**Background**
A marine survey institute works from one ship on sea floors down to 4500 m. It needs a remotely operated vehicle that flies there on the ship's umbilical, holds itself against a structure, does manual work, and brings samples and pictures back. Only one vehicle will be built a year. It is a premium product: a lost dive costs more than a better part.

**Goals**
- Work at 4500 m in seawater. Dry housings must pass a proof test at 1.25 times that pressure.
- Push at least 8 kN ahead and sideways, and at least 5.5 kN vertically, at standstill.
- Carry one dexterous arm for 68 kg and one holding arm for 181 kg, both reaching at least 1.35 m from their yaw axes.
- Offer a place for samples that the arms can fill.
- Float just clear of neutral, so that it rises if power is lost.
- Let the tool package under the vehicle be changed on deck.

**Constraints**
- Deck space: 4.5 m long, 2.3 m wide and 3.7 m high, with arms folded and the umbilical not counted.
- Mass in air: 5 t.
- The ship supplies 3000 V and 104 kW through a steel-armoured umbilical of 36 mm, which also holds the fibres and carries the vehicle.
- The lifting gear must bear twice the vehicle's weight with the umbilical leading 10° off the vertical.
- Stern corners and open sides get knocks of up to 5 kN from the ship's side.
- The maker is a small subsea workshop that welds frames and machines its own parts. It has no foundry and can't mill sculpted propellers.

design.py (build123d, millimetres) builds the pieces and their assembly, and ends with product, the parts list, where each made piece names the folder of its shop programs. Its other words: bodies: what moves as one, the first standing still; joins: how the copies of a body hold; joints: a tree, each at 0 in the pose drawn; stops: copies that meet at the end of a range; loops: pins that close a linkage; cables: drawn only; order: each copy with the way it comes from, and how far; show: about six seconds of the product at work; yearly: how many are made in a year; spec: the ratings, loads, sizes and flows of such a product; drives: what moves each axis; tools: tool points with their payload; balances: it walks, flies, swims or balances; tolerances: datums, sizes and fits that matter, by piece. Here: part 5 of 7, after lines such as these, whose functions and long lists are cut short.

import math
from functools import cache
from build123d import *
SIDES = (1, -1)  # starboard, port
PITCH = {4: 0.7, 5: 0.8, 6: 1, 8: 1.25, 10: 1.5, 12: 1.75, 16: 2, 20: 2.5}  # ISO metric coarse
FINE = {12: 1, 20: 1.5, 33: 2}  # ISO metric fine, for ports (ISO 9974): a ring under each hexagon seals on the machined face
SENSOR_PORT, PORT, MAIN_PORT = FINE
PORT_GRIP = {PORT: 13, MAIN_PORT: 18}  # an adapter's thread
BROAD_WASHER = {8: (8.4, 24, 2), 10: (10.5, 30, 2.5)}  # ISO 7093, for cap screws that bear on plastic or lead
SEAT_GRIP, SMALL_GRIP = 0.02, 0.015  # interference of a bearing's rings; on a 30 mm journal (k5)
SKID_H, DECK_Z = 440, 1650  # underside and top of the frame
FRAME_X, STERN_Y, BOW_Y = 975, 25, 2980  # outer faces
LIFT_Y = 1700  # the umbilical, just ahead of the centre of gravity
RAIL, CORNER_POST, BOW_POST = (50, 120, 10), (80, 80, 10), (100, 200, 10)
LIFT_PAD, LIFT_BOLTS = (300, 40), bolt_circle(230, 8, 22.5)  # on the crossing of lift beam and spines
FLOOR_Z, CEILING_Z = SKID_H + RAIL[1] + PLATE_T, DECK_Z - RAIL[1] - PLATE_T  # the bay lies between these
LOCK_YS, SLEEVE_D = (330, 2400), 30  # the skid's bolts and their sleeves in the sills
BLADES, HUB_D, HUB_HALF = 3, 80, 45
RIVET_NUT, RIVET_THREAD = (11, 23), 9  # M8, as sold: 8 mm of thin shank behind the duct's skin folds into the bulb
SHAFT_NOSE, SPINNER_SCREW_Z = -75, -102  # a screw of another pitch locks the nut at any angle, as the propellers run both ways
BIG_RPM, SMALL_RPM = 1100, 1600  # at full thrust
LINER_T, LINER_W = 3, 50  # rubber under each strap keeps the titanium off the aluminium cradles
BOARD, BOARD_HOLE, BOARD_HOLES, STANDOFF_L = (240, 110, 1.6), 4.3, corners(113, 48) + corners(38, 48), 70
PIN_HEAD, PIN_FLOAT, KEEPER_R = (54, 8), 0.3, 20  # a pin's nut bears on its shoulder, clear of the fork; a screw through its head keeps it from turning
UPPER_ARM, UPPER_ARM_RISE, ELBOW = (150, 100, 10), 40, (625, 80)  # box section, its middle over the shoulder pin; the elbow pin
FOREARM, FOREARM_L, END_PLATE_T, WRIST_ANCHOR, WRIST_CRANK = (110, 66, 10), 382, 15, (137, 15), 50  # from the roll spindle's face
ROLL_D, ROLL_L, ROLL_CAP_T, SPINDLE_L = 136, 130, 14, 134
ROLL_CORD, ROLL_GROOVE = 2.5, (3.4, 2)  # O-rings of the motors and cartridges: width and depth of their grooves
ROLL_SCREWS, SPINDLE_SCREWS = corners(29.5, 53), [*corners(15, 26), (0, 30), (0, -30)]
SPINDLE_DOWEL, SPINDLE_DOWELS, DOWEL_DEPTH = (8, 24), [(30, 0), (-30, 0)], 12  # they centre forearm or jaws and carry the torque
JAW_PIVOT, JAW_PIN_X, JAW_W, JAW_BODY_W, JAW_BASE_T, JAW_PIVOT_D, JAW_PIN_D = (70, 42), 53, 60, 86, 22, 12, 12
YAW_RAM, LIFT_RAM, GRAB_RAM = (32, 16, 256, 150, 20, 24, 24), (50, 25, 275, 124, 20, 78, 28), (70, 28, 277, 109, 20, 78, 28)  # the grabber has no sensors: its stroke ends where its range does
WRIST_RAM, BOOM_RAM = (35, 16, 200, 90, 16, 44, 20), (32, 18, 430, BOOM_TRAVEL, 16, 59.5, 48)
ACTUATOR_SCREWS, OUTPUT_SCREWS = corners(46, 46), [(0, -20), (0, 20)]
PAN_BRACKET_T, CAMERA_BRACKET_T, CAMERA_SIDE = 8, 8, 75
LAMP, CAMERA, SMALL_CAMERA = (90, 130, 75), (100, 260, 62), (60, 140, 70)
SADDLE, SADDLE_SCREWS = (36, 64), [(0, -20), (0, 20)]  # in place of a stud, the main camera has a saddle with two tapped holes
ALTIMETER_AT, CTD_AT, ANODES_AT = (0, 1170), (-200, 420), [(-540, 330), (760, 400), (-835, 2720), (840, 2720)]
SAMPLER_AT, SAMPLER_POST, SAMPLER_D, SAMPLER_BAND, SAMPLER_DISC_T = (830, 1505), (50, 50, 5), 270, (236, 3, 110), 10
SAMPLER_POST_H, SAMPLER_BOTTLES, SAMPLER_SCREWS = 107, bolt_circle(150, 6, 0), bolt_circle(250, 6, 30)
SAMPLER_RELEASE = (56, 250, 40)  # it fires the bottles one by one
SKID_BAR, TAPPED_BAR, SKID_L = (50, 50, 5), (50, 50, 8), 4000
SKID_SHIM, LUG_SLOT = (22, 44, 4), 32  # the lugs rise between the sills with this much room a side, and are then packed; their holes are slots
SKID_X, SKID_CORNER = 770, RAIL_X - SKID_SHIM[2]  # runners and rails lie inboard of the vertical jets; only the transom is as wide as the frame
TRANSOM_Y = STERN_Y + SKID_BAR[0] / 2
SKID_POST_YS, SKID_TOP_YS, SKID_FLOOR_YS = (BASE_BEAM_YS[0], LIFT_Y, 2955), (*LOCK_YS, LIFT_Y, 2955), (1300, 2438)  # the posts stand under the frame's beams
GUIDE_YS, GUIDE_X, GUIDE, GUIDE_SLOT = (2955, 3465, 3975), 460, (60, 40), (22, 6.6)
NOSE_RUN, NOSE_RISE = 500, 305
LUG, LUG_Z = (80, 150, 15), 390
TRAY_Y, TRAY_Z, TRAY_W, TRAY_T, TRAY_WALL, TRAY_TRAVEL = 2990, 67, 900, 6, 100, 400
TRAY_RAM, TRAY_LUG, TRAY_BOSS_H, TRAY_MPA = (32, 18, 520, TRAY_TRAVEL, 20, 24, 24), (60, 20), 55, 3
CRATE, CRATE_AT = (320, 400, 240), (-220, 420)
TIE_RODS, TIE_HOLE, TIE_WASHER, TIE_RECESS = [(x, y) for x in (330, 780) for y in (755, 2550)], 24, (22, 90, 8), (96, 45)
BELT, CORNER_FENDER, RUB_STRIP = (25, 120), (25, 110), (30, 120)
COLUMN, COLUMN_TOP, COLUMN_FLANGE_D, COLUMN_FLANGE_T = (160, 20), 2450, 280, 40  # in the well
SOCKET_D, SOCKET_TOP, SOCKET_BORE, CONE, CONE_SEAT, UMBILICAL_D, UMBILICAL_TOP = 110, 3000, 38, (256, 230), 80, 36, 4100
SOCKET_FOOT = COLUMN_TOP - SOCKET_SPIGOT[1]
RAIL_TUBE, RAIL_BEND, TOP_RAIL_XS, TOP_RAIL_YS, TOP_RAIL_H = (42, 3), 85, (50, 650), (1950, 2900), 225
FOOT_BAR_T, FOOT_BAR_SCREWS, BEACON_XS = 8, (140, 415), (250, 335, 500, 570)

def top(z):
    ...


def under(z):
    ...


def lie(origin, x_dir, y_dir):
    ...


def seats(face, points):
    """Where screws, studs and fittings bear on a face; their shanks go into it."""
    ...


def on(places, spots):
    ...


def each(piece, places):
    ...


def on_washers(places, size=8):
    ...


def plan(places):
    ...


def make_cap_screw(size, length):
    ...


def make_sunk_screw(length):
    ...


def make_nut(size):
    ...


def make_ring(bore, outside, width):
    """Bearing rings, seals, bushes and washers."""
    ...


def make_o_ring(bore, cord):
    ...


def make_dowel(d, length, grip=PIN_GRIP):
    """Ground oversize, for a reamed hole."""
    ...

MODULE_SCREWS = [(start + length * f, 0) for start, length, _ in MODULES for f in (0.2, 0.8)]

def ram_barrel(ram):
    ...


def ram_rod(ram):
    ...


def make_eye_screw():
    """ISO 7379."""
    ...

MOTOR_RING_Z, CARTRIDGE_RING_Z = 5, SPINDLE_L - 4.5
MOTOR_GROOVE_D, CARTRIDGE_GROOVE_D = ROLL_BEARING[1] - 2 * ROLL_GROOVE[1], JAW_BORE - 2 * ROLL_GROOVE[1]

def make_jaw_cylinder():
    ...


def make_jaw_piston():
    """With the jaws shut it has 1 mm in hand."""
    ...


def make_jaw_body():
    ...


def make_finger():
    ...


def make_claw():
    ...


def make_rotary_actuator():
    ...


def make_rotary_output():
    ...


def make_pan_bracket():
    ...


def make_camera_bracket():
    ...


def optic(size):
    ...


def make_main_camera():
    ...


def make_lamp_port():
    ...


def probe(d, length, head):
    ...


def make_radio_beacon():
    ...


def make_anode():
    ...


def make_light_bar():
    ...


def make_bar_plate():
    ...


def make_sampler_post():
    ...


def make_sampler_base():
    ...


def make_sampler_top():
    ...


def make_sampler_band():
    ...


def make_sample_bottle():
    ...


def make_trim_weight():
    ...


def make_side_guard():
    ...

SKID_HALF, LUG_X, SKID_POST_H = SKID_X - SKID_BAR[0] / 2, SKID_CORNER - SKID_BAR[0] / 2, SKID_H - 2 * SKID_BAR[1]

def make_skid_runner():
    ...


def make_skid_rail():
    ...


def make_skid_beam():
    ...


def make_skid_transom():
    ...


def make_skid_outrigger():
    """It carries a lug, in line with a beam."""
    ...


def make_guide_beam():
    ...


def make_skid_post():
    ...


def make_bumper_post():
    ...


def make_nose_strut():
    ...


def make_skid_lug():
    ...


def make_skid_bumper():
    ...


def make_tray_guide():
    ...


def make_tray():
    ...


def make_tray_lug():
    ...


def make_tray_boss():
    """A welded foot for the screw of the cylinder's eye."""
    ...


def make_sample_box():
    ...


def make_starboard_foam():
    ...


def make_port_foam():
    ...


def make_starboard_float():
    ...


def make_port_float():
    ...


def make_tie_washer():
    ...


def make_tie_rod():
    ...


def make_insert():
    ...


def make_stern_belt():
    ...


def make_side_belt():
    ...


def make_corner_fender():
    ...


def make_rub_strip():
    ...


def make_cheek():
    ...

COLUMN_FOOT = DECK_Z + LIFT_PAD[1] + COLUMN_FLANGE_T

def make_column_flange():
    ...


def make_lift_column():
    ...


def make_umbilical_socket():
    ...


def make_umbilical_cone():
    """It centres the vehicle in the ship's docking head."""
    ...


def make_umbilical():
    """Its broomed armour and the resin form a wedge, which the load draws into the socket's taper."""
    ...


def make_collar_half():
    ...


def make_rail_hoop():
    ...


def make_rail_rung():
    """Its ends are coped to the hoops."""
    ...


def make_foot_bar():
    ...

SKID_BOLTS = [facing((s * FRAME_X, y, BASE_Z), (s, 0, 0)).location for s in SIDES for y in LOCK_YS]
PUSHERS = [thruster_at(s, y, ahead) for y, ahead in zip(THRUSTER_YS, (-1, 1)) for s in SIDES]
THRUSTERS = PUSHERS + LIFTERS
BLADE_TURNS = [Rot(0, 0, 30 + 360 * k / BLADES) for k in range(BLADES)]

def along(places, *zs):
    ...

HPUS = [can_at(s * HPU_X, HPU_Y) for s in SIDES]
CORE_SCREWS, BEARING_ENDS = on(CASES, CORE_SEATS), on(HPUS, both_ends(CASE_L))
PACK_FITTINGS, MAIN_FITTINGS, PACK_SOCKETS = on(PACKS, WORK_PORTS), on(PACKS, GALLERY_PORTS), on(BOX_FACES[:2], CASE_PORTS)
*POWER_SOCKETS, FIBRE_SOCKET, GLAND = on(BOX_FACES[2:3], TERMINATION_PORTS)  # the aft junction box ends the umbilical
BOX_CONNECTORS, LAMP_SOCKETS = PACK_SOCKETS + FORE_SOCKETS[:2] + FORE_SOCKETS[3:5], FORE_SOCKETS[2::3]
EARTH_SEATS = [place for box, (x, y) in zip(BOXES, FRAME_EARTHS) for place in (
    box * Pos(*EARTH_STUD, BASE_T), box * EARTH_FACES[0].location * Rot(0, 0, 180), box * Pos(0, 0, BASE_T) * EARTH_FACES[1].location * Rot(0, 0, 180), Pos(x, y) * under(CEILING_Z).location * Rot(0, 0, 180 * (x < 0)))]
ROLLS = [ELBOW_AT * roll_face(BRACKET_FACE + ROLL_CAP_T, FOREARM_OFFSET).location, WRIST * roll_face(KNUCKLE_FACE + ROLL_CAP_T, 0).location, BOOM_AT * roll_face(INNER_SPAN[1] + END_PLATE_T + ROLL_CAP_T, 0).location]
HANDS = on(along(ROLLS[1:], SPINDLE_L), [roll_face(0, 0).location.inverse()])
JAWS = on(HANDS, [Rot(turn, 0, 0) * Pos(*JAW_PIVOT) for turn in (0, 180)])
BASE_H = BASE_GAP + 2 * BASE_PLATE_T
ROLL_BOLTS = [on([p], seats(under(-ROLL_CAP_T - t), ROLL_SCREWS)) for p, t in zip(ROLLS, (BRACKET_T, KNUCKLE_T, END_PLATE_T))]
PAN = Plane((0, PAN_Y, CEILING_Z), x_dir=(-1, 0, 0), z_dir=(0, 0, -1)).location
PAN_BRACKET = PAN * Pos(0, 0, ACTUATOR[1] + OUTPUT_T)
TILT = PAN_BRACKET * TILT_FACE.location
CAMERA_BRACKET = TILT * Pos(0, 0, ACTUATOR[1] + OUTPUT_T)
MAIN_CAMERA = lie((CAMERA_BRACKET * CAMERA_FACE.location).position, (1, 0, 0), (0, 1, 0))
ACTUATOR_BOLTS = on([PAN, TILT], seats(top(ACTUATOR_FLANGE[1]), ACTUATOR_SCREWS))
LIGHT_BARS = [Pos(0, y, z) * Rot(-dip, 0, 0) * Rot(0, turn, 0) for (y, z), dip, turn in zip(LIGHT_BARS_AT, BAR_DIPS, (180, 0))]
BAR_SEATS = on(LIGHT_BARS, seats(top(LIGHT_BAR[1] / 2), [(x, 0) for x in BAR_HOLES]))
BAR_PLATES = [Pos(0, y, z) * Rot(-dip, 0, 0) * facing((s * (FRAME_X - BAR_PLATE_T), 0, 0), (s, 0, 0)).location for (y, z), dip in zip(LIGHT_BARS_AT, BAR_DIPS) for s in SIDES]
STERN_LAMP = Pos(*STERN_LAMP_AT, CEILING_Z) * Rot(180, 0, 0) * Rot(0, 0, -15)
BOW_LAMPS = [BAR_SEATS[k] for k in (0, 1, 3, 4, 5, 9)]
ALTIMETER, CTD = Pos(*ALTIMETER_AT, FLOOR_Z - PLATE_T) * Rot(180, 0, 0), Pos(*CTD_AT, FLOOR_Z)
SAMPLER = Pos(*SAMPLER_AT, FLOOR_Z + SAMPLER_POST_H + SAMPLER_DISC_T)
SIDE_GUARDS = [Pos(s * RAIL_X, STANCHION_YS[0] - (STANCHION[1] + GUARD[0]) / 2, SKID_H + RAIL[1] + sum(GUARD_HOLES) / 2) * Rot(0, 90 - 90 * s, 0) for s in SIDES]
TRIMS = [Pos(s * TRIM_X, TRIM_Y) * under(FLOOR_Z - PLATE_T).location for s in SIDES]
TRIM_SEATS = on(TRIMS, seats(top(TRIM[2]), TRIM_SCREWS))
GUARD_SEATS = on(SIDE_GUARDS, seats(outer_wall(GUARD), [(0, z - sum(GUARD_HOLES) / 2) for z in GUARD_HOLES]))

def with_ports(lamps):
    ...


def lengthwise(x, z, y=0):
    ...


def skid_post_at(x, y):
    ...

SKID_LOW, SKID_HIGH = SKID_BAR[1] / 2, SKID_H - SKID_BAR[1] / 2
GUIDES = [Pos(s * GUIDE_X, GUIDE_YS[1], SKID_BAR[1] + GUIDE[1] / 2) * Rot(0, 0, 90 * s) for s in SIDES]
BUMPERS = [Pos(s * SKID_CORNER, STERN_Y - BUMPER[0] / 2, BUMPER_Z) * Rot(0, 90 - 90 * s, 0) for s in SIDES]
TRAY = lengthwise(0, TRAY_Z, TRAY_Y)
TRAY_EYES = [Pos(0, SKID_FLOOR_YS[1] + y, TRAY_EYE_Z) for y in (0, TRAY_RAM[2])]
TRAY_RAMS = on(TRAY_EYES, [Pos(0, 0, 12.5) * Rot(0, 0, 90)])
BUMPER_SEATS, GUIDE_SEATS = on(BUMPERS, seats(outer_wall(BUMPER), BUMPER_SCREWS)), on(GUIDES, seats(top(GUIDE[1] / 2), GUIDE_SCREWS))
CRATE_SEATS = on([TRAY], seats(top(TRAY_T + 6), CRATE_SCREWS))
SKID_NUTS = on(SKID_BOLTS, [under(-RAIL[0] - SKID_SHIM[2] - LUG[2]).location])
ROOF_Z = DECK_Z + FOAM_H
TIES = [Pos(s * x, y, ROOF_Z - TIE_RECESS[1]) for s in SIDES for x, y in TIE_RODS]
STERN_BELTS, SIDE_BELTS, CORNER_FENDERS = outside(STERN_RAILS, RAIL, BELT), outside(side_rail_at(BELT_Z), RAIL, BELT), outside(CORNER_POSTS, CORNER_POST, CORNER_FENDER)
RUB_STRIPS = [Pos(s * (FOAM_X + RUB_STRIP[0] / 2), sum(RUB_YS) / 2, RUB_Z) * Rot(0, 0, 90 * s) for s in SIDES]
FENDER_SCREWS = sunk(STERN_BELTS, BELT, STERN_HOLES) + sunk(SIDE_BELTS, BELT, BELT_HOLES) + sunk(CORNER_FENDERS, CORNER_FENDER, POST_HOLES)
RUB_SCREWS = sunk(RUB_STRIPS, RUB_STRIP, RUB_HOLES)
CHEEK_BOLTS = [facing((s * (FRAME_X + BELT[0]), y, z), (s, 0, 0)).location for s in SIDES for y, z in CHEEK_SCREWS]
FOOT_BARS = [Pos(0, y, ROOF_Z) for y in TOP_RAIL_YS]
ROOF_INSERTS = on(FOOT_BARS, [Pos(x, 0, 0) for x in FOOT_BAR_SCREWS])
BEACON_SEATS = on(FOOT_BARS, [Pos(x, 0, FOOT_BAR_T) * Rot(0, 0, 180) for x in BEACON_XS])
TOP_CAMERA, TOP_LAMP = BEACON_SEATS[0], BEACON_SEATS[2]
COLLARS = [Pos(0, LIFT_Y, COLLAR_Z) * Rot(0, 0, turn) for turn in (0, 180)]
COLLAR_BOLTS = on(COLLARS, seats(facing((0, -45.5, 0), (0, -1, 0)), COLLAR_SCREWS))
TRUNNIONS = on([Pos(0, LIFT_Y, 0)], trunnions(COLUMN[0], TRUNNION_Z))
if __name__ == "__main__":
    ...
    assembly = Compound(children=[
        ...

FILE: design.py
        *each(make_o_ring(MOTOR_GROOVE_D, ROLL_CORD), along(ROLLS, MOTOR_RING_Z)),  # Roll O-ring
        *each(make_o_ring(CARTRIDGE_GROOVE_D, ROLL_CORD), along(ROLLS, CARTRIDGE_RING_Z)),  # Cartridge O-ring
        *each(make_dowel(*SPINDLE_DOWEL, SMALL_GRIP), on(ROLLS, seats(top(SPINDLE_L - DOWEL_DEPTH), SPINDLE_DOWELS))),  # Spindle dowel
        *each(make_cap_screw(8, 65), ROLL_BOLTS[0]),  # Elbow screw
        *each(make_cap_screw(8, 45), ROLL_BOLTS[1] + ROLL_BOLTS[2]),  # Wrist screw
        *each(make_cap_screw(8, 30), on(ROLLS[:1], seats(top(SPINDLE_L + END_PLATE_T), SPINDLE_SCREWS))),  # Forearm screw
        *each(make_cap_screw(8, 35), on(ROLLS[1:], seats(top(SPINDLE_L + JAW_BASE_T), SPINDLE_SCREWS))),  # Jaw screw
        *each(make_jaw_piston(), ROLLS[1:]),  # Jaw piston
        *each(make_jaw_cylinder(), ROLLS[1:]),  # Jaw cylinder
        *each(make_jaw_body(), HANDS),  # Jaw body
        *each(make_dowel(JAW_PIN_D, JAW_W), on(HANDS, [Pos(JAW_PIN_X, 0, -JAW_W / 2)])),  # Jaw cross pin
        *each(make_dowel(JAW_PIVOT_D, 85), along(JAWS, -42.5)),  # Jaw pivot
        *each(make_finger(), JAWS[:2]),  # Finger
        *each(make_claw(), JAWS[2:]),  # Claw
        *each(make_rotary_actuator(), [PAN, TILT]),  # Rotary actuator
        *each(make_rotary_output(), [PAN, TILT]),  # Rotary output
        *each(make_cap_screw(8, 20), ACTUATOR_BOLTS),  # Actuator screw
        PAN_BRACKET * make_pan_bracket(),  # Pan bracket-1
        CAMERA_BRACKET * make_camera_bracket(),  # Camera bracket-1
        *each(make_cap_screw(8, 16), on([PAN_BRACKET], seats(top(PAN_BRACKET_T), OUTPUT_SCREWS)) + on([CAMERA_BRACKET], seats(top(CAMERA_BRACKET_T), OUTPUT_SCREWS))),  # Output screw
        MAIN_CAMERA * make_main_camera(),  # Main camera-1
        *each(make_cap_screw(8, 20), on([MAIN_CAMERA], seats(under(-CAMERA_BRACKET_T), SADDLE_SCREWS))),  # Camera screw
        *each(make_light_bar(), LIGHT_BARS),  # Light bar
        *each(make_bar_plate(), BAR_PLATES),  # Bar plate
        *each(optic(LAMP), BOW_LAMPS + [STERN_LAMP, TOP_LAMP]),  # Lamp
        *each(make_lamp_port(), with_ports(BOW_LAMPS + [STERN_LAMP, TOP_LAMP])),  # Lamp port
        *each(optic(SMALL_CAMERA), [BAR_SEATS[k] for k in (2, 6, 8)] + [TOP_CAMERA]),  # Small camera
        BAR_SEATS[7] * probe(90, 230, 70),  # Sonar-1
        ALTIMETER * probe(70, 180, 30),  # Altimeter-1
        CTD * probe(70, 420, 90),  # CTD probe-1
        *each(make_anode(), seats(top(FLOOR_Z), ANODES_AT)),  # Anode
        Pos(*SAMPLER_AT, FLOOR_Z) * Rot(0, -90, 0) * make_sampler_post(),  # Sampler post-1
        SAMPLER * Pos(0, 0, -SAMPLER_DISC_T) * make_sampler_base(),  # Sampler base-1
        SAMPLER * make_sampler_band(),  # Sampler band-1
        SAMPLER * Pos(0, 0, SAMPLER_BAND[2]) * make_sampler_top(),  # Sampler top-1
        *each(make_cap_screw(8, 130), on([SAMPLER], seats(top(SAMPLER_BAND[2] + SAMPLER_DISC_T), SAMPLER_SCREWS))),  # Sampler screw
        *each(make_sample_bottle(), on([SAMPLER], seats(top(0), SAMPLER_BOTTLES))),  # Sample bottle
        SAMPLER * probe(*SAMPLER_RELEASE),  # Sampler release-1
        *each(make_trim_weight(), TRIMS),  # Trim weight
        *each(make_ring(*BROAD_WASHER[10]), TRIM_SEATS),  # Trim washer
        *each(make_cap_screw(10, 70), on_washers(TRIM_SEATS, 10)),  # Trim screw
        *each(make_side_guard(), SIDE_GUARDS),  # Side guard
        *each(make_ring(*BROAD_WASHER[8]), GUARD_SEATS),  # Guard washer
        *each(make_cap_screw(8, 30), on_washers(GUARD_SEATS)),  # Guard screw
        *each(make_skid_runner(), [lengthwise(s * SKID_X, SKID_LOW) for s in SIDES]),  # Skid runner
        *each(make_skid_rail(), [lengthwise(s * SKID_X, SKID_HIGH) for s in SIDES]),  # Skid rail
        *each(make_skid_beam(), [Pos(0, y, SKID_LOW) for y in SKID_FLOOR_YS] + [Pos(0, y, SKID_HIGH) for y in SKID_TOP_YS]),  # Skid beam
        *each(make_skid_transom(), [Pos(0, TRANSOM_Y, z) for z in (SKID_LOW, SKID_HIGH)]),  # Skid transom
        *each(make_skid_outrigger(), [Pos(0, y, SKID_HIGH) * Rot(0, 0, 90 - 90 * s) for s in SIDES for y in LOCK_YS]),  # Skid outrigger
        *each(make_guide_beam(), [Pos(0, y, SKID_LOW) for y in GUIDE_YS]),  # Guide beam
        *each(make_bumper_post(), [skid_post_at(s * SKID_CORNER, TRANSOM_Y) for s in SIDES]),  # Bumper post
        *each(make_skid_post(), [skid_post_at(s * SKID_X, y) for s in SIDES for y in SKID_POST_YS]),  # Skid post
        *each(make_nose_strut(), [lie((s * SKID_X, BOW_Y, SKID_BAR[1] + NOSE_RISE), (0, NOSE_RUN, -NOSE_RISE), (0, NOSE_RISE, NOSE_RUN)) for s in SIDES]),  # Nose strut
        *each(make_skid_lug(), [lie((s * LUG_X, y, LUG_Z), (0, -s, 0), (0, 0, 1)) for s in SIDES for y in LOCK_YS]),  # Skid lug
        *each(make_ring(*SKID_SHIM), along(SKID_BOLTS, -RAIL[0] - SKID_SHIM[2])),  # Skid shim
        *each(make_cap_screw(20, 100), SKID_BOLTS),  # Skid bolt
        *each(make_nut(20), SKID_NUTS),  # Skid nut
        *each(make_skid_bumper(), BUMPERS),  # Skid bumper
        *each(make_ring(*BROAD_WASHER[8]), BUMPER_SEATS),  # Bumper washer
        *each(make_cap_screw(8, 35), on_washers(BUMPER_SEATS)),  # Bumper screw
        *each(make_tray_guide(), GUIDES),  # Tray guide
        *each(make_ring(*BROAD_WASHER[8]), GUIDE_SEATS),  # Guide washer
        *each(make_cap_screw(8, 50), on_washers(GUIDE_SEATS)),  # Guide screw
        TRAY * make_tray(),  # Tray-1
        TRAY_EYES[0] * Pos(0, 0, -TRAY_BOSS_H) * make_tray_boss(),  # Tray boss-1
        TRAY_EYES[1] * Pos(0, 0, -TRAY_LUG[1]) * make_tray_lug(),  # Tray lug-1
        TRAY_RAMS[0] * ram_barrel(TRAY_RAM),  # Tray cylinder-1
        TRAY_RAMS[1] * ram_rod(TRAY_RAM),  # Tray rod-1
        *each(make_eye_screw(), TRAY_EYES),  # Eye screw
        TRAY * Pos(CRATE_AT[1], -CRATE_AT[0], TRAY_T) * make_sample_box(),  # Sample box-1
        *each(make_ring(*BROAD_WASHER[8]), CRATE_SEATS),  # Crate washer
        *each(make_cap_screw(8, 16), on_washers(CRATE_SEATS)),  # Crate screw
        Pos(0, 0, DECK_Z) * make_starboard_float(),  # Starboard float-1
        Pos(0, 0, DECK_Z) * make_port_float(),  # Port float-1
        Pos(0, 0, DECK_Z) * make_starboard_foam(),  # Starboard foam-1
        Pos(0, 0, DECK_Z) * make_port_foam(),  # Port foam-1
        *each(make_tie_washer(), TIES),  # Tie washer
        *each(make_tie_rod(), along(TIES, TIE_WASHER[2] + 26)),  # Tie rod
        *each(make_nut(20), along(TIES, TIE_WASHER[2]) + seats(under(CEILING_Z), [(x, -y) for x, y in plan(TIES)])),  # Tie nut
        *each(make_insert(), along(RUB_SCREWS, -RUB_STRIP[0]) + ROOF_INSERTS),  # Insert
        *each(make_stern_belt(), STERN_BELTS),  # Stern belt
        *each(make_side_belt(), SIDE_BELTS),  # Side belt
        *each(make_corner_fender(), CORNER_FENDERS),  # Corner fender
        *each(make_sunk_screw(35), FENDER_SCREWS),  # Fender screw
        *each(make_rub_strip(), RUB_STRIPS),  # Rub strip
        *each(make_sunk_screw(50), RUB_SCREWS),  # Rub screw
        *each(make_cheek(), [Plane.YZ.offset(x).location for x in (FRAME_X, -FRAME_X - BELT[0])]),  # Cheek
        *each(make_ring(*BROAD_WASHER[10]), CHEEK_BOLTS),  # Cheek washer
        *each(make_cap_screw(10, 40), on_washers(CHEEK_BOLTS, 10)),  # Cheek screw

        Pos(0, LIFT_Y, COLUMN_FOOT - COLUMN_FLANGE_T) * make_column_flange(),  # Column flange-1
        *each(make_cap_screw(20, 70), on([Pos(0, LIFT_Y, COLUMN_FOOT)], seats(top(0), LIFT_BOLTS))),  # Column bolt
        Pos(0, LIFT_Y, COLUMN_FOOT) * make_lift_column(),  # Lift column-1
        Pos(0, LIFT_Y, COLUMN_TOP) * make_umbilical_socket(),  # Umbilical socket-1
        *each(make_cap_screw(20, 40), TRUNNIONS),  # Trunnion screw
        Pos(0, LIFT_Y, SOCKET_TOP) * make_umbilical_cone(),  # Umbilical cone-1
        Pos(0, LIFT_Y, SOCKET_FOOT) * make_umbilical(),  # Umbilical-1
        *each(make_collar_half(), COLLARS),  # Collar half
        *each(make_cap_screw(12, 70), COLLAR_BOLTS),  # Collar screw
        *each(make_foot_bar(), FOOT_BARS),  # Foot bar
        *each(make_cap_screw(10, 30), along(ROOF_INSERTS, FOOT_BAR_T)),  # Foot screw
        *each(make_rail_hoop(), [lengthwise(x, ROOF_Z + FOOT_BAR_T, TOP_RAIL_YS[0]) for x in TOP_RAIL_XS]),  # Rail hoop
        *each(make_rail_rung(), [Pos(TOP_RAIL_XS[0], y, ROOF_Z + FOOT_BAR_T + TOP_RAIL_H) * Rot(90, 0, 0) for y in (TOP_RAIL_YS[0] + RAIL_BEND + 22, TOP_RAIL_YS[1] - RAIL_BEND - 22)]),  # Rail rung
        BEACON_SEATS[1] * make_radio_beacon(),  # Radio beacon-1
        BEACON_SEATS[7] * probe(100, 275, 70),  # Transponder-1
        BEACON_SEATS[5] * probe(50, 170, 50),  # Flasher-1
    ])


ALU, SHEET_ALU, STAINLESS = "aluminium 6061-T6", "aluminium 5052-H32", "stainless steel 316"
HARD_STAINLESS = "stainless steel 420"
BRIGHT, DARK, STEEL, BLACK, YELLOW = "aluminium", "#26282c paint", "stainless steel", "#25272e plastic", "#f4b400 plastic"
X, Y, Z = Vector(1, 0, 0), Vector(0, 1, 0), Vector(0, 0, 1)
pieces, bodies, joins, joints, stops, loops, drives, order, cables = {}, {"vehicle": []}, [], [], [], [], [], [], []


def made(material, finish, *names, **more):
    pieces.update({n: {"folder": n.lower().replace(" ", "_"), "material": material, "finish": finish, **more} for n in names})


def bought(name, what, finish=STEEL, kg=None, **more):
    pieces[name] = {"bought": what, "finish": finish, **({"grams": round(kg * 1000)} if kg else {}), **more}


def screws(**sizes):
    """A4-70, set with thread locker unless a nylon-insert nut locks them."""
    for name, size in sizes.items():
        bought(name.replace("_", " "), size if " " in size else f"ISO4762 {size}", material=STAINLESS)


def washers(**sizes):
    for name, size in sizes.items():
        bought(name.replace("_", " "), f"large washer ISO 7093 M{size}, stainless", material=STAINLESS)


def stud(size, length, pitches=PITCH):
    return [{"male": True, "d": size, "pitch": pitches[size], "from": [0, 0, 0], "to": [0, 0, -length]}]


def tapped(size, depth, places):
    return [{"male": False, "d": size, "pitch": PITCH[size], "from": p.position, "to": (p * Pos(0, 0, -depth)).position} for p in places]


def some(name, *numbers):
    return [f"{name}-{k}" for k in numbers]


def batch(name, count, which=1):
    """The copies that belong to the first, second, ... unit, each of which has so many."""
    return some(name, *range((which - 1) * count + 1, which * count + 1))


def way(place, *direction):
    """A direction in a unit's own frame, as it lies in the vehicle."""
    return (place * Pos(*direction)).position - place.position


def put(copies, towards=None, travel=100):
    step = {"put": [copies] if isinstance(copies, str) else copies}
    if isinstance(towards, list):
        return step | {"path": towards}
    return step if towards is None else step | {"from": towards, "travel": travel}


def join(kind, first, *others):
    joins.extend([first, other, kind] for other in others)


def hinge(name, parent, child, place, span=None, **more):
    joints.append({"name": name, "type": "hinge", "on": parent, "moves": child, "at": place.position, "axis": way(place, 0, 0, 1), **({"range": span} if span else {}), **more})


def fit(name, places, travel=60, first=1):
    """Steps for copies that go in along their own axes; those that share a direction go in together."""
    steps = {}
    for k, place in enumerate(places, first):
        steps.setdefault(tuple(round(v, 4) for v in way(place, 0, 0, 1)), []).append(f"{name}-{k}")
    return [put(copies, Vector(direction), travel) for direction, copies in steps.items()]


def slide(name, parent, child, at, axis, span, **more):
    joints.append({"name": name, "type": "slide", "on": parent, "moves": child, "at": at, "axis": axis, "range": span, **more})


def drive(joint, fixed, moving, rated, peak, speed, **more):
    drives.append({"joint": joint, "by": [fixed, moving], "rated": round(rated), "peak": round(peak), "speed": speed, **more})


# The frame is TIG welded in a jig. The sleeves' welds are dressed flush for the bolt heads and the skid.
made(ALU, BRIGHT, "Sill", "Sill sleeve", "Side rail", "Stern rail", "Bow rail", "Cross beam", "Lift beam", "Aft spine", "Fore spine", "King post", "Brace", "Corner post", "Stanchion", "Guard stanchion", "Lift pad", "Hanger pad")
made(ALU, DARK, "Bow post")
made(SHEET_ALU, BRIGHT, "Aft floor", "Fore floor", "Aft deck", "Fore deck")
for k in (1, 2):
    join("weld", f"Sill-{k}", *batch("Sill sleeve", 2, k), *batch("Cross beam", 5), "Lift beam-1", f"Corner post-{k}", f"Bow post-{k}", f"Stanchion-{k}", f"Guard stanchion-{k}")
    join("weld", f"Side rail-{k}", *some("Cross beam", 6, 7, 8), "Lift beam-2", f"Corner post-{k}", f"Bow post-{k}", "Aft deck-1", "Fore deck-1")
    join("weld", f"Corner post-{k}", *some("Stern rail", 1, 2))
    join("weld", f"Bow post-{k}", *some("Bow rail", 1, 2))
    join("weld", f"Brace-{k}", "King post-1", "Lift beam-1")
    join("weld", f"Hanger pad-{k}", "Aft deck-1", *some("Cross beam", 6, 7))
    join("weld", f"Hanger pad-{k + 2}", "Fore deck-1", "Cross beam-8", "Bow rail-2")
join("weld", "King post-1", *some("Lift beam", 1, 2))
join("weld", "Lift pad-1", "Lift beam-2", "Aft spine-1", "Fore spine-1")
join("weld", "Aft spine-1", "Lift beam-2", "Cross beam-7", "Aft deck-1")
join("weld", "Fore spine-1", "Lift beam-2", "Cross beam-8", "Fore deck-1")
join("weld", "Aft floor-1", "Stern rail-1", *some("Cross beam", 1, 2, 3))
join("weld", "Fore floor-1", "Bow rail-1", *some("Cross beam", 4, 5))
join("weld", "Aft deck-1", "Stern rail-2", *some("Cross beam", 6, 7))
join("weld", "Fore deck-1", "Bow rail-2", "Cross beam-8")

# Thrusters: torque = displacement x 20 MPa / 2 pi x 0.95; the relief valves open at 22 MPa. Their oil drains to the reservoir, which holds it 0.5 bar over the sea.
made(ALU, "#26282c hard anodised aluminium", "Thruster housing")
made(ALU, DARK, "Thruster ring")
made(ALU, BRIGHT, "Thruster hanger", "Thruster stay", "Hanger foot", "Thruster wedge")
made(STAINLESS, STEEL, "Large spider", "Small spider")
made(STAINLESS, STEEL, "Thruster shaft", threads=[{"male": True, "d": 20, "pitch": 2.5, "from": [0, 0, SHAFT_NOSE], "to": [0, 0, -47]}])  # 105 MPa in the shaft and 90 on its keys at a stall
made(ALU, "#26282c hard anodised aluminium", "Spinner", threads=tapped(20, 36, [Pos()]))
made("mild steel S235", "zinc steel", "Speed wheel")
made("HDPE", "black plastic", "Large duct", "Small duct")
made(STAINLESS, "#1c1d20 paint", "Propeller hub", "Large blade", "Small blade")
bought("Rivet nut", "blind rivet nut M8, 11 x 23, for a wall of 5.5 to 8, flush, stainless", threads=tapped(8, RIVET_THREAD, [Pos(0, 0, RIVET_THREAD - RIVET_NUT[1])]))
for part in ("inner", "outer"):
    bought(f"Thruster bearing {part}", "angular-contact ball bearing 7206 B, 30 x 62 x 16")
bought("Thruster shim", "shim ring DIN 988 50 x 62, picked from 0.8 to 1.2 for an end play of 0.02 to 0.05", "steel")
bought("Thruster seal", "pressure shaft seal BABSL 30 x 47 x 7, FKM, 5 bar at 1100 rpm", "black rubber", material="rubber FKM")
bought("Thruster key", "parallel key DIN6885 A 8 x 7 x 50, stainless")
bought("Speed sensor", "pressure-tolerant Hall gear-tooth sensor M12 x 1 with sealing ring, 24 V", kg=0.06, threads=stud(SENSOR_PORT, 30, FINE))
for size, cc, kg in (("Large", 56, 9), ("Small", 23, 6)):
    bought(f"{size} motor", f"axial-piston hydraulic motor {cc} cc/rev, 28 MPa, with flange O-ring", DARK, kg)
    bought(f"{size} motor barrel", f"axial-piston hydraulic motor {cc} cc/rev, 28 MPa, with flange O-ring", kg=2)
screws(Motor_screw="M10x50", Spider_screw="M8x35", Duct_screw="M8x45", Hanger_screw="M10x50", Wedge_screw="M8x35", Spinner_screw="M8x40")
for k in range(1, 5):
    stays = batch("Thruster stay", 2, k)
    join("weld", f"Thruster hanger-{k}", *stays)
    join("weld", f"Hanger foot-{k}", f"Thruster hanger-{k}", *stays)
    order.append({"group": f"hanger {k}", "steps": [put(f"Thruster hanger-{k}"), put(stays, way(PUSHERS[k - 1], 0, 0, 1), 30), put(f"Hanger foot-{k}", Z, 30)]})
join("weld", "Aft deck-1", *batch("Thruster wedge", 4))
join("weld", "Fore deck-1", *batch("Thruster wedge", 4, 2))
THRUSTER_NAMES = [f"{end} {side} {kind}" for kind in ("propeller", "lift propeller") for end in ("aft", "fore") for side in ("starboard", "port")]
for k, (place, name) in enumerate(zip(THRUSTERS, THRUSTER_NAMES), 1):
    size, cc, rpm, n = ("Large", 56, BIG_RPM, k) if k < 5 else ("Small", 23, SMALL_RPM, k - 4)
    back, shaft, housing, barrel = way(place, 0, 0, 1), f"Thruster shaft-{k}", f"Thruster housing-{k}", f"{size} motor barrel-{n}"
    inner, outer, keys = batch("Thruster bearing inner", 2, k), batch("Thruster bearing outer", 2, k), batch("Thruster key", 2, k)
    hub, blades, nozzle = f"Propeller hub-{k}", batch(f"{size} blade", BLADES, n), f"{size} duct-{n}"
    bodies[name] = [shaft, f"Speed wheel-{k}", *inner, *keys, barrel, hub, *blades, f"Spinner-{k}", f"Spinner screw-{k}"]
    hinge(name, "vehicle", name, place)
    drive(name, f"{size} motor-{n}", barrel, cc * 20 / math.tau * 0.95, cc * 22 / math.tau * 0.95, rpm * 360 // 60)
    join("press", shaft, *inner, *keys, barrel)
    join("glue", shaft, f"Speed wheel-{k}")  # retaining compound
    join("press", housing, f"Thruster seal-{k}", *outer)
    join("weld", hub, *blades)
    join("crimp", nozzle, *batch("Rivet nut", 4, k))
    order.append({"group": f"propeller {k}", "steps": [put(hub), *(put(copy, way(place * turn, 1, 0, 0), 30) for copy, turn in zip(blades, BLADE_TURNS))]})
    order.append({"group": f"duct {k}", "steps": [put(nozzle), put(batch("Rivet nut", 4, k), back, 30)]})
    order.append({"group": f"thruster {k}", "steps": [
        put(housing), put(f"Thruster seal-{k}", back, 160), put([inner[0], outer[0]], back, 120), put(shaft, back, 280), put(f"Speed wheel-{k}", back, 140), put([inner[1], outer[1]], back, 120), put(f"Thruster shim-{k}", back, 100),
        put(keys, way(place, 1, 0, 0), 100), put(f"@hanger {n}" if k < 5 else f"Thruster ring-{n}", -back, 420), put([f"{size} motor-{n}", barrel], back, 120), put(batch("Motor screw", 4, k), back, 220),
        put(f"Speed sensor-{k}", [way(place, 0, 60, 0), -back * 250]), put(f"{size} spider-{n}", -back, 190), put(batch("Spider screw", 4, k), -back, 210), put(f"@propeller {k}", -back, 140), put(f"Spinner-{k}", -back, 60),
        put(f"Spinner screw-{k}", -back, 60), put(f"@duct {k}", -back, 220), put(batch("Duct screw", 4, k), back, 320)]})

# Power units: 48 kW at 3000 rpm is 154 N m. At 20 MPa the main pump asks 143 N m; the boost pump's limiter is turned down below 154, to fit the ship's 104 kW.
made(ALU, BRIGHT, "Can cradle", "Bottle cradle", "Stern cradle", "Stern bar")
made(STAINLESS, "#3a3d44 paint", "Can strap", "Bottle strap", "Stern strap")
made(ALU, "#4a4d52 hard anodised aluminium", "Motor case", "Tail bell", "Main bell", "Boost bell")
made("steel C45", "steel", "Rotor shaft")
made("titanium grade 2", "titanium", "Electronics tube", "Connector lid", "Blind lid")
made(SHEET_ALU, BRIGHT, "Rack", "Rack ring")
made("phenolic laminate", "#4a2418 plastic", "Stern tube")
made("PVC", "#2e2622 plastic", "Stern cap")
made("HDPE", BLACK, "Kick plate")
for part, kg in (("stator", 105), ("rotor", 42)):
    bought(f"Motor {part}", "frameless submersible induction motor 48 kW, 3000 V, 3000 rpm, with thermistors and two key pockets", "copper" if part == "stator" else "steel", kg)
for part in ("inner", "outer"):
    bought(f"Motor bearing {part}", "deep-groove ball bearing 6310, 50 x 110 x 27")
    bought(f"Tail bearing {part}", "cylindrical roller bearing NU 310, 50 x 110 x 27")
bought("Shaft circlip", "shaft circlip DIN 471 50 x 2, groove 47 x 2.15", "blackened steel", material="spring steel", flexible=True)
bought("Bore circlip", "bore circlip ANSI B27.7 110 x 2.8, groove 116.4 x 2.95", "blackened steel", material="spring steel", flexible=True)
bought("Core seal", "bonded seal M12, 12.7 x 18 x 1.5, stainless and nitrile", material=STAINLESS)
for name, size, kg in (("Main", "45 cc/rev", 18), ("Boost", "71 cc/rev with power limiter", 28)):
    what = f"variable axial-piston pump {size}, pressure regulator 6 / 20 MPa, with pilot O-ring"
    bought(f"{name} pump", what, DARK, kg)
    bought(f"{name} pump rotor", what, "steel", 5)
bought("Coupling", "keyed sleeve coupling 30 mm, 400 N m", "steel")
bought("Coupling key", "parallel key DIN6885 A 8 x 7 x 50, steel C45", "steel")
bought("Transformer", "toroidal transformer 3000 V / 220 V, 8 kVA, fused, for oil, with two key pockets", "copper", 85)
bought("Case O-ring", "O-ring 256 x 3.5 NBR", "black rubber", material="rubber NBR")
bought("Lid O-ring", "O-ring 214 x 3.5 NBR", "black rubber", material="rubber NBR")
bought("Bottle liner", f"insulating rubber strip {LINER_W} x {LINER_T}, NBR, cut to the girth and butt-joined", "black rubber", material="rubber NBR")
bought("Power connector", "subsea connector M20 x 1.5 with face O-ring, 3.3 kV 20 A, three poles, earth and a screened pair, keyed", "#b3202a plastic", 0.25, threads=stud(PORT, 16, FINE))
bought("Lid connector", "subsea connector M20 x 1.5 with face O-ring, 600 V 40 A and fibre, keyed", "#b3202a plastic", 0.15, threads=stud(PORT, 16, FINE))
bought("Can fitting", "hose adapter ISO 9974 M20 x 1.5 to JIC 10 with its seal, stainless", threads=stud(PORT, PORT_GRIP[PORT], FINE))
bought("Bleed plug", "screw plug ISO 9974 M20 x 1.5 with its seal, stainless", threads=stud(PORT, PORT_GRIP[PORT], FINE))
bought("Relief valve", "pressure relief valve M12 x 1 with face O-ring, titanium, 6000 m, opens at 0.7 bar inside", "titanium", 0.04, threads=stud(SENSOR_PORT, 13, FINE))
bought("Vent plug", "vent and vacuum test plug M12 x 1 with face O-ring, titanium, 6000 m", "titanium", 0.02, threads=stud(SENSOR_PORT, 13, FINE))
bought("Fan", "axial fan 60 x 25, 24 V 5 W, 65 m3/h", "black plastic", 0.09)
for k, (name, what, kg) in enumerate((("Power supply", "power supply 220 V AC to 24 V DC 60 A, with insulation monitor and fuses", 3), ("Fibre multiplexer", "fibre multiplexer, HD video, Ethernet and RS-485, 24 V 20 W", 0.8),
                                      ("Computer", "embedded computer 24 V 30 W", 1.2), ("Gyrocompass", "fibre-optic gyrocompass 24 V 12 W", 2))):
    bought(name, what, BRIGHT, kg, threads=tapped(6, 12, seats(under(0), MODULE_SCREWS[2 * k:2 * k + 2])))
bought("Reservoir", "compensated oil reservoir 25 L, 0.5 bar, with level sensor", "#5b5e66 paint", 45)
bought("Filter", "pressure filter 10 um, 220 L/min, with check valve and indicator", "#55524a paint", 22)
bought("Filter indicator", "pressure filter 10 um, 220 L/min, with check valve and indicator", "#b3202a plastic", 0.5)
bought("Compensator", "spring and bladder compensator 2.7 L, 0.5 bar, with two hose tails", BLACK, 6.5)
screws(Strap_screw="M8x20", Case_screw="M6x45", Core_screw="M12x25", Main_pump_screw="M12x45", Boost_pump_screw="M16x50", Lid_screw="M8x60", Rack_screw="M8x25", Ring_screw="M5x20", Fan_screw="M4x35", Module_screw="M6x20",
       Pot_screw="M8x20", Kick_screw="ISO10642 M10x35")
join("weld", "Aft floor-1", *batch("Can cradle", 6), *batch("Stern cradle", 3))
join("weld", "Fore floor-1", *some("Can cradle", 7, 8), *batch("Bottle cradle", 2))
for k, can in enumerate(("Motor case-1", "Motor case-2", "Reservoir-1", "Motor case-3"), 1):
    join("clamp", can, *batch("Can strap", 2, k))
for k in (1, 2):
    join("clamp", f"Bottle liner-{k}", "Electronics tube-1", f"Bottle strap-{k}")
join("clamp", "Stern tube-1", *batch("Stern strap", 3))
join("glue", "Stern tube-1", *batch("Stern cap", 2))
join("glue", "Motor case-3", "Transformer-1")  # on its rim, between the flutes


def o_ring(copy):
    return {"put": [copy], "in_place": "opened"}


def key_core(k):
    places = CORE_SCREWS[2 * k - 2:2 * k]
    return [*fit("Core seal", places, 20, 2 * k - 1), *fit("Core screw", places, 40, 2 * k - 1)]


for k, name in enumerate(("Main", "Boost"), 1):
    shaft, joint = f"Rotor shaft-{k}", f"{name.lower()} pump"
    inner, outer = ([f"{end} bearing {part}-{k}" for end in ("Tail", "Motor")] for part in ("inner", "outer"))
    bodies[joint] = [shaft, f"Motor rotor-{k}", *inner, *batch("Shaft circlip", 2, k), f"Coupling key-{k}", f"Coupling-{k}", f"{name} pump rotor-1"]
    hinge(joint, "vehicle", joint, HPUS[k - 1])
    drive(joint, f"Motor stator-{k}", f"Motor rotor-{k}", 154, 300, 18000)
    join("press", shaft, f"Motor rotor-{k}", *inner, f"Coupling key-{k}", f"Coupling-{k}")
    join("press", f"Coupling-{k}", f"{name} pump rotor-1")  # a keyed slide fit, the pump's own bearings locating its shaft
    join("press", f"Tail bell-{k}", outer[0])
    join("press", f"{name} bell-1", outer[1])
    join("press", f"Motor case-{k}", f"Motor stator-{k}")
    order += [
        {"group": f"{name} tail", "steps": [put(f"Tail bell-{k}"), o_ring(f"Case O-ring-{2 * k - 1}"), put(outer[0], Y, 60), put(f"Bore circlip-{2 * k - 1}", Y, 30)]},
        {"group": f"{name} bell", "steps": [put(f"{name} bell-1"), o_ring(f"Case O-ring-{2 * k}"), put([inner[1], outer[1]], -Y, 60), put(f"Bore circlip-{2 * k}", -Y, 30)]},
        {"group": f"{name} rotor", "steps": [  # it is balanced before the bell goes on
            put(shaft), put(f"Motor rotor-{k}", Y, 600), put(inner[0], -Y, 60), put(f"Shaft circlip-{2 * k - 1}", -Y, 30), put(f"Coupling key-{k}", -X, 100), put(f"@{name} bell", Y, 140), put(f"Shaft circlip-{2 * k}", Y, 150)]},
        {"group": joint, "steps": [
            put(f"Motor case-{k}"), put(f"Motor stator-{k}", Y, 600), *key_core(k), put(f"@{name} rotor", Y, 670), put(f"@{name} tail", -Y, 60), put(batch("Case screw", 6, 2 * k - 1), -Y, 60), put(batch("Case screw", 6, 2 * k), Y, 160),
            put(f"Coupling-{k}", Y, 140), put([f"{name} pump-1", f"{name} pump rotor-1"], Y, 80), put(batch(f"{name} pump screw", 2), Y, 280), put([f"Power connector-{k}", f"Can fitting-{k}"], -Y, 40)]}]
order += [
    {"group": "can tail", "steps": [put("Tail bell-3"), o_ring("Case O-ring-5")]},
    {"group": "can head", "steps": [put("Tail bell-4"), o_ring("Case O-ring-6")]},
    {"group": "transformer", "steps": [
        put("Motor case-3"), put("Transformer-1", Y, 560), *key_core(3), put("@can tail", -Y, 60), put("@can head", Y, 60), put(batch("Case screw", 6, 5), -Y, 60), put(batch("Case screw", 6, 6), Y, 60),
        put(["Power connector-3", "Lid connector-7"], -Y, 40), put(["Can fitting-3", "Bleed plug-1"], Y, 40)]},
    {"group": "fan", "steps": [put("Rack ring-1"), put("Fan-1", -X, 30), put(batch("Fan screw", 4), -X, 50)]},
    {"group": "rack", "steps": [
        put("Connector lid-1"), o_ring("Lid O-ring-1"), put([*batch("Lid connector", 6), "Relief valve-1", "Vent plug-1"], -X, 40), put("Rack-1", X, 40), put(batch("Rack screw", 2), X, 680),
        put(["Power supply-1", "Fibre multiplexer-1", "Computer-1", "Gyrocompass-1"], Z, 200), put(batch("Module screw", 8), -Z, 140), put("@fan", X, 60), put(batch("Ring screw", 2), X, 30)]},
    {"group": "blind lid", "steps": [put("Blind lid-1"), o_ring("Lid O-ring-2")]},
    {"group": "electronics", "steps": [put("Electronics tube-1"), put("Bottle liner-1", -X, 120), put("Bottle liner-2", X, 120), put("@rack", -X, 700), put("@blind lid", X, 60), put(batch("Lid screw", 6), -X, 130), put(batch("Lid screw", 6, 2), X, 80)]},
    {"group": "stern bottle", "steps": [put("Stern tube-1"), put("Stern cap-1", -X, 60), put("Stern cap-2", X, 60)]}]

made(SHEET_ALU, DARK, "Bulkhead")
made(ALU, "#3b3a36 hard anodised aluminium", "Manifold", "Box base", "Box wall", "Termination wall")
made(ALU, BRIGHT, "Pipe post")
made("acrylic", "clear", "Box window")
made("FR4", "green", "Valve board")
made(STAINLESS, STEEL, "Pipe")
made("PA6", "#d9d2c0 plastic", "Pipe clamp")
bought("Box O-ring", "O-ring 325 x 2.5 NBR", "black rubber", material="rubber NBR")
for name, what, finish in (("Box", "600 V 25 A with data pairs, for oil-filled hose, keyed", "#2b2b2b plastic"), ("Lamp", "600 V 10 A, two circuits with earth, keyed for lamps alone", "#c8a020 plastic"),
                           ("Fibre", "four fibres and no metal contact, keyed", "#20409a plastic")):
    bought(f"{name} connector", f"subsea connector M20 x 1.5 with face O-ring, {what}", finish, 0.15, threads=stud(PORT, 16, FINE))
bought("Umbilical gland", "subsea penetrator M33 x 2 with face O-ring, 3.3 kV 30 A, passing eight cores, earth, two pairs and four fibres unbroken", kg=0.7, threads=stud(MAIN_PORT, 16, FINE))
bought("Fill coupling", "self-sealing quick coupling nipple ISO 9974 M20 x 1.5 with its seal and cap, stainless", threads=stud(PORT, PORT_GRIP[PORT], FINE))
bought("Box fitting", "hose adapter ISO 9974 M20 x 1.5 to JIC 10 with its seal, stainless", threads=stud(PORT, PORT_GRIP[PORT], FINE))
bought("Valve", "proportional reducing and relieving cartridge valve M20 x 1.5 with its seals, 21 MPa, coil 24 V 0.8 A", "brass", 0.45, threads=stud(PORT, 13, FINE))
bought("Pack fitting", "hose adapter ISO 9974 M20 x 1.5 to JIC 10 with its seal, stainless", threads=stud(PORT, PORT_GRIP[PORT], FINE))
bought("Main fitting", "hose adapter ISO 9974 M33 x 2 to JIC 16 with its seal, stainless", threads=stud(MAIN_PORT, PORT_GRIP[MAIN_PORT], FINE))
bought("Bulkhead shim", "pack of shim washers 10.5 x 30, aluminium, made up to the gap", BRIGHT, material=SHEET_ALU)
bought("Earth washer", "serrated lock washer DIN 6798 A 6.4, stainless", material=STAINLESS)
bought("Earth lug", "crimp ring terminal M6, tinned copper", "tin", material="copper")
bought("Standoff", "hexagon standoff M4 x 70, male-female, stainless", threads=stud(4, 8) + tapped(4, 12, [Pos(0, 0, STANDOFF_L)]))
bought("Leak probe", "two-electrode water probe with M4 stud", BLACK, 0.01, threads=stud(4, 8))
bought("Terminal strip", "terminal strip with barriers, 3.3 kV 30 A: eight live ways and two bridged earth ways", "#c9c9bd plastic", 0.7)
bought("Splice tray", "splice tray for oil, with room for six fibres and four low-voltage terminals", "#c9c9bd plastic", 0.3)
bought("Lamp dimmer", "pressure-tolerant lamp dimmer, 220 V, four channels of 3 A, each switched and fused, RS-485", BLACK, 0.7)
bought("Instrument switch", "pressure-tolerant power and data hub, 24 V, eleven channels of 2 A, each switched and fused, Ethernet and RS-485", BLACK, 0.7)
bought("Arm valve pack", "8-station subsea valve pack with load-holding locks, a reducing valve at each station and a relief valve at 22 MPa, 24 V 3 A, RS-485", DARK, 22)
bought("Pipe union", "cutting-ring union ISO 8434-1, 20 S tube to JIC 10", "#a8352a paint")
screws(Bulkhead_screw="M10x25", Window_screw="M8x130", Window_end_screw="M8x30", Earth_screw="M6x12", Box_screw="M10x25", Board_screw="M4x10", Strip_screw="M6x16", Arm_pack_screw="M8x20", Pipe_screw="M8x50")
washers(Window_washer=8, Window_end_washer=8, Pipe_washer=8)
join("weld", "Pipe post-1", "Aft floor-1", "Aft deck-1")
for k in range(1, 5):
    join("press", f"Pipe-{k}", *some("Pipe clamp", 1, 2))
    join("crimp", f"Pipe-{k}", *some("Pipe union", k, k + 4))


def close_box(k, out, wall, sockets):
    """`sockets`: the name, places and first number of each kind of connector."""
    order.append({"group": f"box wall {k}", "steps": [put(wall), put(f"Box O-ring-{2 * k - 1}", -out, 10), put(f"Box O-ring-{2 * k}", out, 10)]})
    return [put(f"@box wall {k}", out, 100), *(step for name, places, first in sockets for step in fit(name, places, 40, first)), put(f"Bleed plug-{k + 1}", Z, 30), put([f"Fill coupling-{k}", f"Box fitting-{k}"], -Z, 30),
            put(f"Box window-{k}", out, 20), put(batch("Window washer", 8, k) + batch("Window end washer", 4, k), out, 20), put(batch("Window screw", 8, k) + batch("Window end screw", 4, k), out, 150)]


def earth_stud(k, *onward):
    return [put(f"Earth {part}-{k}", [way(EARTH_SEATS[k - 1], 0, 0, 60), *onward]) for part in ("washer", "lug", "screw")]


JUNCTIONS = ((-Y, ["Terminal strip-1", "Splice tray-1"], "Termination wall-1", [("Power connector", POWER_SOCKETS, 4), ("Fibre connector", [FIBRE_SOCKET], 1), ("Umbilical gland", [GLAND], 1)]),
             (Y, ["Lamp dimmer-1", "Instrument switch-1"], "Box wall-3", [("Box connector", BOX_CONNECTORS[12:], 13), ("Lamp connector", LAMP_SOCKETS, 1)]))
for k, (out, rows, wall, sockets) in enumerate(JUNCTIONS, 1):
    order += [
        {"group": f"valve pack {k}", "steps": [
            put(f"Manifold-{k}"), put(batch("Valve", 8, k), out, 90), *fit("Pack fitting", PACK_FITTINGS[8 * k - 8:8 * k], 30, 8 * k - 7), *fit("Main fitting", MAIN_FITTINGS[4 * k - 4:4 * k], 30, 4 * k - 3),
            put([*batch("Standoff", 8, k), f"Leak probe-{k}"], out, 80), put(f"Valve board-{k}", out, 20), put(batch("Board screw", 8, k), out, 20),
            *close_box(k, out, f"Box wall-{k}", [("Box connector", PACK_SOCKETS[6 * k - 6:6 * k], 6 * k - 5)])]},
        {"group": f"junction box {k}", "steps": [
            put(f"Box base-{k}"), put(rows, out, 20), put(batch("Strip screw", 4, k), out, 70), *earth_stud(4 * k - 3), *close_box(k + 2, out, wall, sockets), *earth_stud(4 * k - 2), *earth_stud(4 * k - 1)]},
        {"group": f"bulkhead {k}", "steps": [put(f"Bulkhead-{k}"), put(f"@valve pack {k}", out, 50), put(batch("Box screw", 4, k), -out, 120), put(f"@junction box {k}", out, 250), put(batch("Box screw", 4, k + 2), -out, 120)]}]
order += [{"group": "hard lines", "steps": [put("Pipe-1"), put("Pipe clamp-1", -Z, 100), put("Pipe clamp-2", Z, 100), put(some("Pipe", 2, 3, 4), Z, 400), put(batch("Pipe union", 4), -Z, 40), put(batch("Pipe union", 4, 2), Z, 40)]}]

# Arms. A cylinder is rated by its weaker stroke on the shortest lever of its range, and peaks at the relief pressure on the longest; locks in the valve pack hold the load.
# The levers are longest where the load is greatest: with the tool anywhere ahead of the shoulder, each cylinder has 1.1 times what the payload asks, or more.
ANODISED = "#55575c hard anodised aluminium"
made(ALU, ANODISED, "Arm base plate", "Arm base block", "Yoke", "Upper arm", "Elbow bracket", "Forearm plate", "Forearm", "Wrist knuckle", "Grabber cheek", "Outer boom", "Inner boom", "Boom plate", "Roll housing", "Jaw body")
made(HARD_STAINLESS, STEEL, "Roll spindle", "Finger", "Claw")
for name, grip in (("Yaw pin", BASE_H), ("Link pin", UPPER_ARM[1]), ("Wrist pin", FOREARM[1])):
    made(HARD_STAINLESS, STEEL, name, threads=[{"male": True, "d": 20, "pitch": 2.5, "from": [0, 0, -grip - PIN_FLOAT - 5], "to": [0, 0, -grip - PIN_FLOAT - 27]}])
made("phosphor bronze", "bronze", "Link bush", "Wrist bush")
made("acetal (POM)", "white plastic", "Boom liner")
for name, ram in (("Yaw", YAW_RAM), ("Lift", LIFT_RAM), ("Grabber", GRAB_RAM), ("Wrist", WRIST_RAM), ("Boom", BOOM_RAM)):
    sensor = "" if name in ("Grabber", "Boom") else ", built-in position sensor 24 V"
    for part, finish in (("cylinder", DARK), ("rod", "chrome")):
        bought(f"{name} {part}", f"stainless hydraulic cylinder {ram[0]}/{ram[1]} x {ram[3]}, 21 MPa, with seals, wiper, bronze-bushed eyes{sensor}", finish, material=STAINLESS)
for part in ("inner", "outer"):
    bought(f"Roll bearing {part}", "full-complement cylindrical roller bearing NCF 2915, 75 x 105 x 19")
for fixed, moving, what, kg in (("Forearm actuator", "Forearm vane", "hydraulic vane actuator cartridge 270 deg, 340 N m at 20 MPa, with case drain, angle sensor, slip ring and the housing of a seven-way rotary union", 2.7),
                                ("Wrist motor", "Wrist gerotor", "hydraulic gerotor motor cartridge 80 cc/rev, with case drain, angle sensor and the housing of a two-way rotary union", 2.2)):
    bought(fixed, what, DARK, kg)
    bought(moving, what, "steel", 1.4)
bought("Forearm union", "stem of a seven-way rotary union, 21 MPa, with seals, hose tails and signal leads", material=STAINLESS)
bought("Roll seal", "pressure shaft seal BABSL 75 x 95 x 10, FKM, 10 bar", "black rubber", material="rubber FKM")
bought("Roll O-ring", "O-ring 101 x 2.5 NBR", "black rubber", material="rubber NBR")
bought("Cartridge O-ring", "O-ring 42 x 2.5 NBR", "black rubber", material="rubber NBR")
for part, material in (("cylinder", STAINLESS), ("piston", HARD_STAINLESS)):
    bought(f"Jaw {part}", "double-acting cartridge cylinder 40/20 x 36, 21 MPa, with a cross-drilled rod of 17-4PH H1150, seals, wiper and a two-way union stem", material=material)
bought("Roll key", "parallel key DIN6885 A 8 x 7 x 40, steel C45", "steel")
bought("Eye screw", "shoulder screw ISO7379 20 x 25, M16 x 22, stainless", threads=stud(16, 22))
bought("Arm anode", "zinc button anode 36 x 12 with M6 stud", "zinc", 0.08, threads=stud(6, 8))
screws(Arm_bolt="M16x210", Arm_nut="ISO7040 M16", Pin_nut="ISO7040 M20", Keeper_screw="M6x16", Elbow_screw="M8x65", Wrist_screw="M8x45", Forearm_screw="M8x30", Jaw_screw="M8x35", Spindle_dowel="ISO2338 8x24",
       Base_dowel="ISO2338 20x40")
for name, size in (("Anchor pin", "20 x 100"), ("Crank pin", "20 x 75"), ("Yaw eye pin", "20 x 75"), ("Wrist anchor pin", "16 x 65"), ("Wrist crank pin", "16 x 44"), ("Boom anchor pin", "16 x 80"), ("Boom rod pin", "16 x 60"), ("Jaw cross pin", "12 x 60"), ("Jaw pivot", "12 x 85")):
    bought(name, f"dowel pin {size}, ground oversize to s6, high-strength Nitronic 60 anti-galling stainless, yield 725 MPa")


def pull(ram, mpa=20):
    return mpa * math.pi / 4 * (ram[0] ** 2 - ram[1] ** 2)


def push(ram, mpa=20):
    return mpa * math.pi / 4 * ram[0] ** 2


def cylinder(joint, carrier, link, barrel, rod, ram, places):
    """A cylinder that swings on the carrier and is pinned to the other link."""
    back, front = places
    out = (front.position - back.position).length - ram[2]
    bodies[f"{joint} barrel"], bodies[f"{joint} rod"] = [barrel], [rod]
    hinge(f"{joint} barrel", carrier, f"{joint} barrel", back)
    slide(f"{joint} rod", f"{joint} barrel", f"{joint} rod", front.position, way(back, 1, 0, 0), [-out, ram[3] - out])
    stops.extend({"joint": f"{joint} rod", "at": at, "between": [barrel, rod]} for at in (-out, ram[3] - out))
    loops.append({"between": [f"{joint} rod", link], "at": front.position, "axis": way(back, 0, 0, 1)})


def cylinder_drive(joint, carrier, link, barrel, rod, ram, places, speed, mpa=20):
    """The cylinder of the hinge that was added last."""
    pivot = joints[-1]
    back, front = (p.position - pivot["at"] for p in places)
    (low, high), axis = pivot["range"], pivot["axis"] * (1 if pivot["moves"] == link else -1)
    eyes = [front.rotate(Axis((0, 0, 0), axis), low + (high - low) * k / 20) for k in range(21)]
    torques = [pull(ram, mpa) * abs(eye.cross((back - eye).normalized()).dot(axis)) / 1000 for eye in eyes]
    cylinder(joint, carrier, link, barrel, rod, ram, places)
    drive(joint, barrel, rod, min(torques), 1.1 * max(torques), speed)


def roll_unit(k, name, carrier, fixed, moving, cartridge_parts, torque, speed, span=None):
    """Adds a roll joint, and gives the steps that build it."""
    place, housing, spindle, inner, outer = ROLLS[k - 1], f"Roll housing-{k}", f"Roll spindle-{k}", batch("Roll bearing inner", 2, k), batch("Roll bearing outer", 2, k)
    ahead, dowels = way(place, 0, 0, 1), batch("Spindle dowel", 2, k)
    bodies[carrier] += [housing, fixed, f"Roll seal-{k}", f"Roll O-ring-{k}", *outer]
    bodies[name] = [spindle, moving, f"Roll key-{k}", *inner, *dowels, cartridge_parts[0], f"Cartridge O-ring-{k}"]
    hinge(name, carrier, name, place, span)
    drive(name, fixed, moving, torque, torque * 1.1, speed)
    join("press", spindle, moving, f"Roll key-{k}", *inner, *dowels)
    join("press", housing, f"Roll seal-{k}", *outer)
    order.append({"group": f"{name} motor", "steps": [put([fixed, moving]), o_ring(f"Roll O-ring-{k}")]})
    order.append({"group": f"{name} cartridge", "steps": [put(cartridge_parts), o_ring(f"Cartridge O-ring-{k}")]})
    return [put(housing), put(f"Roll seal-{k}", -ahead, 140), put([inner[1], outer[1]], -ahead, 130), put(spindle, -ahead, 150), put([inner[0], outer[0]], -ahead, 90),
            put(f"Roll key-{k}", [way(place, 8, 0, 0), -ahead * 80]), put(f"@{name} motor", -ahead, 80), put(f"@{name} cartridge", ahead, 220), put(dowels, ahead, 70)]
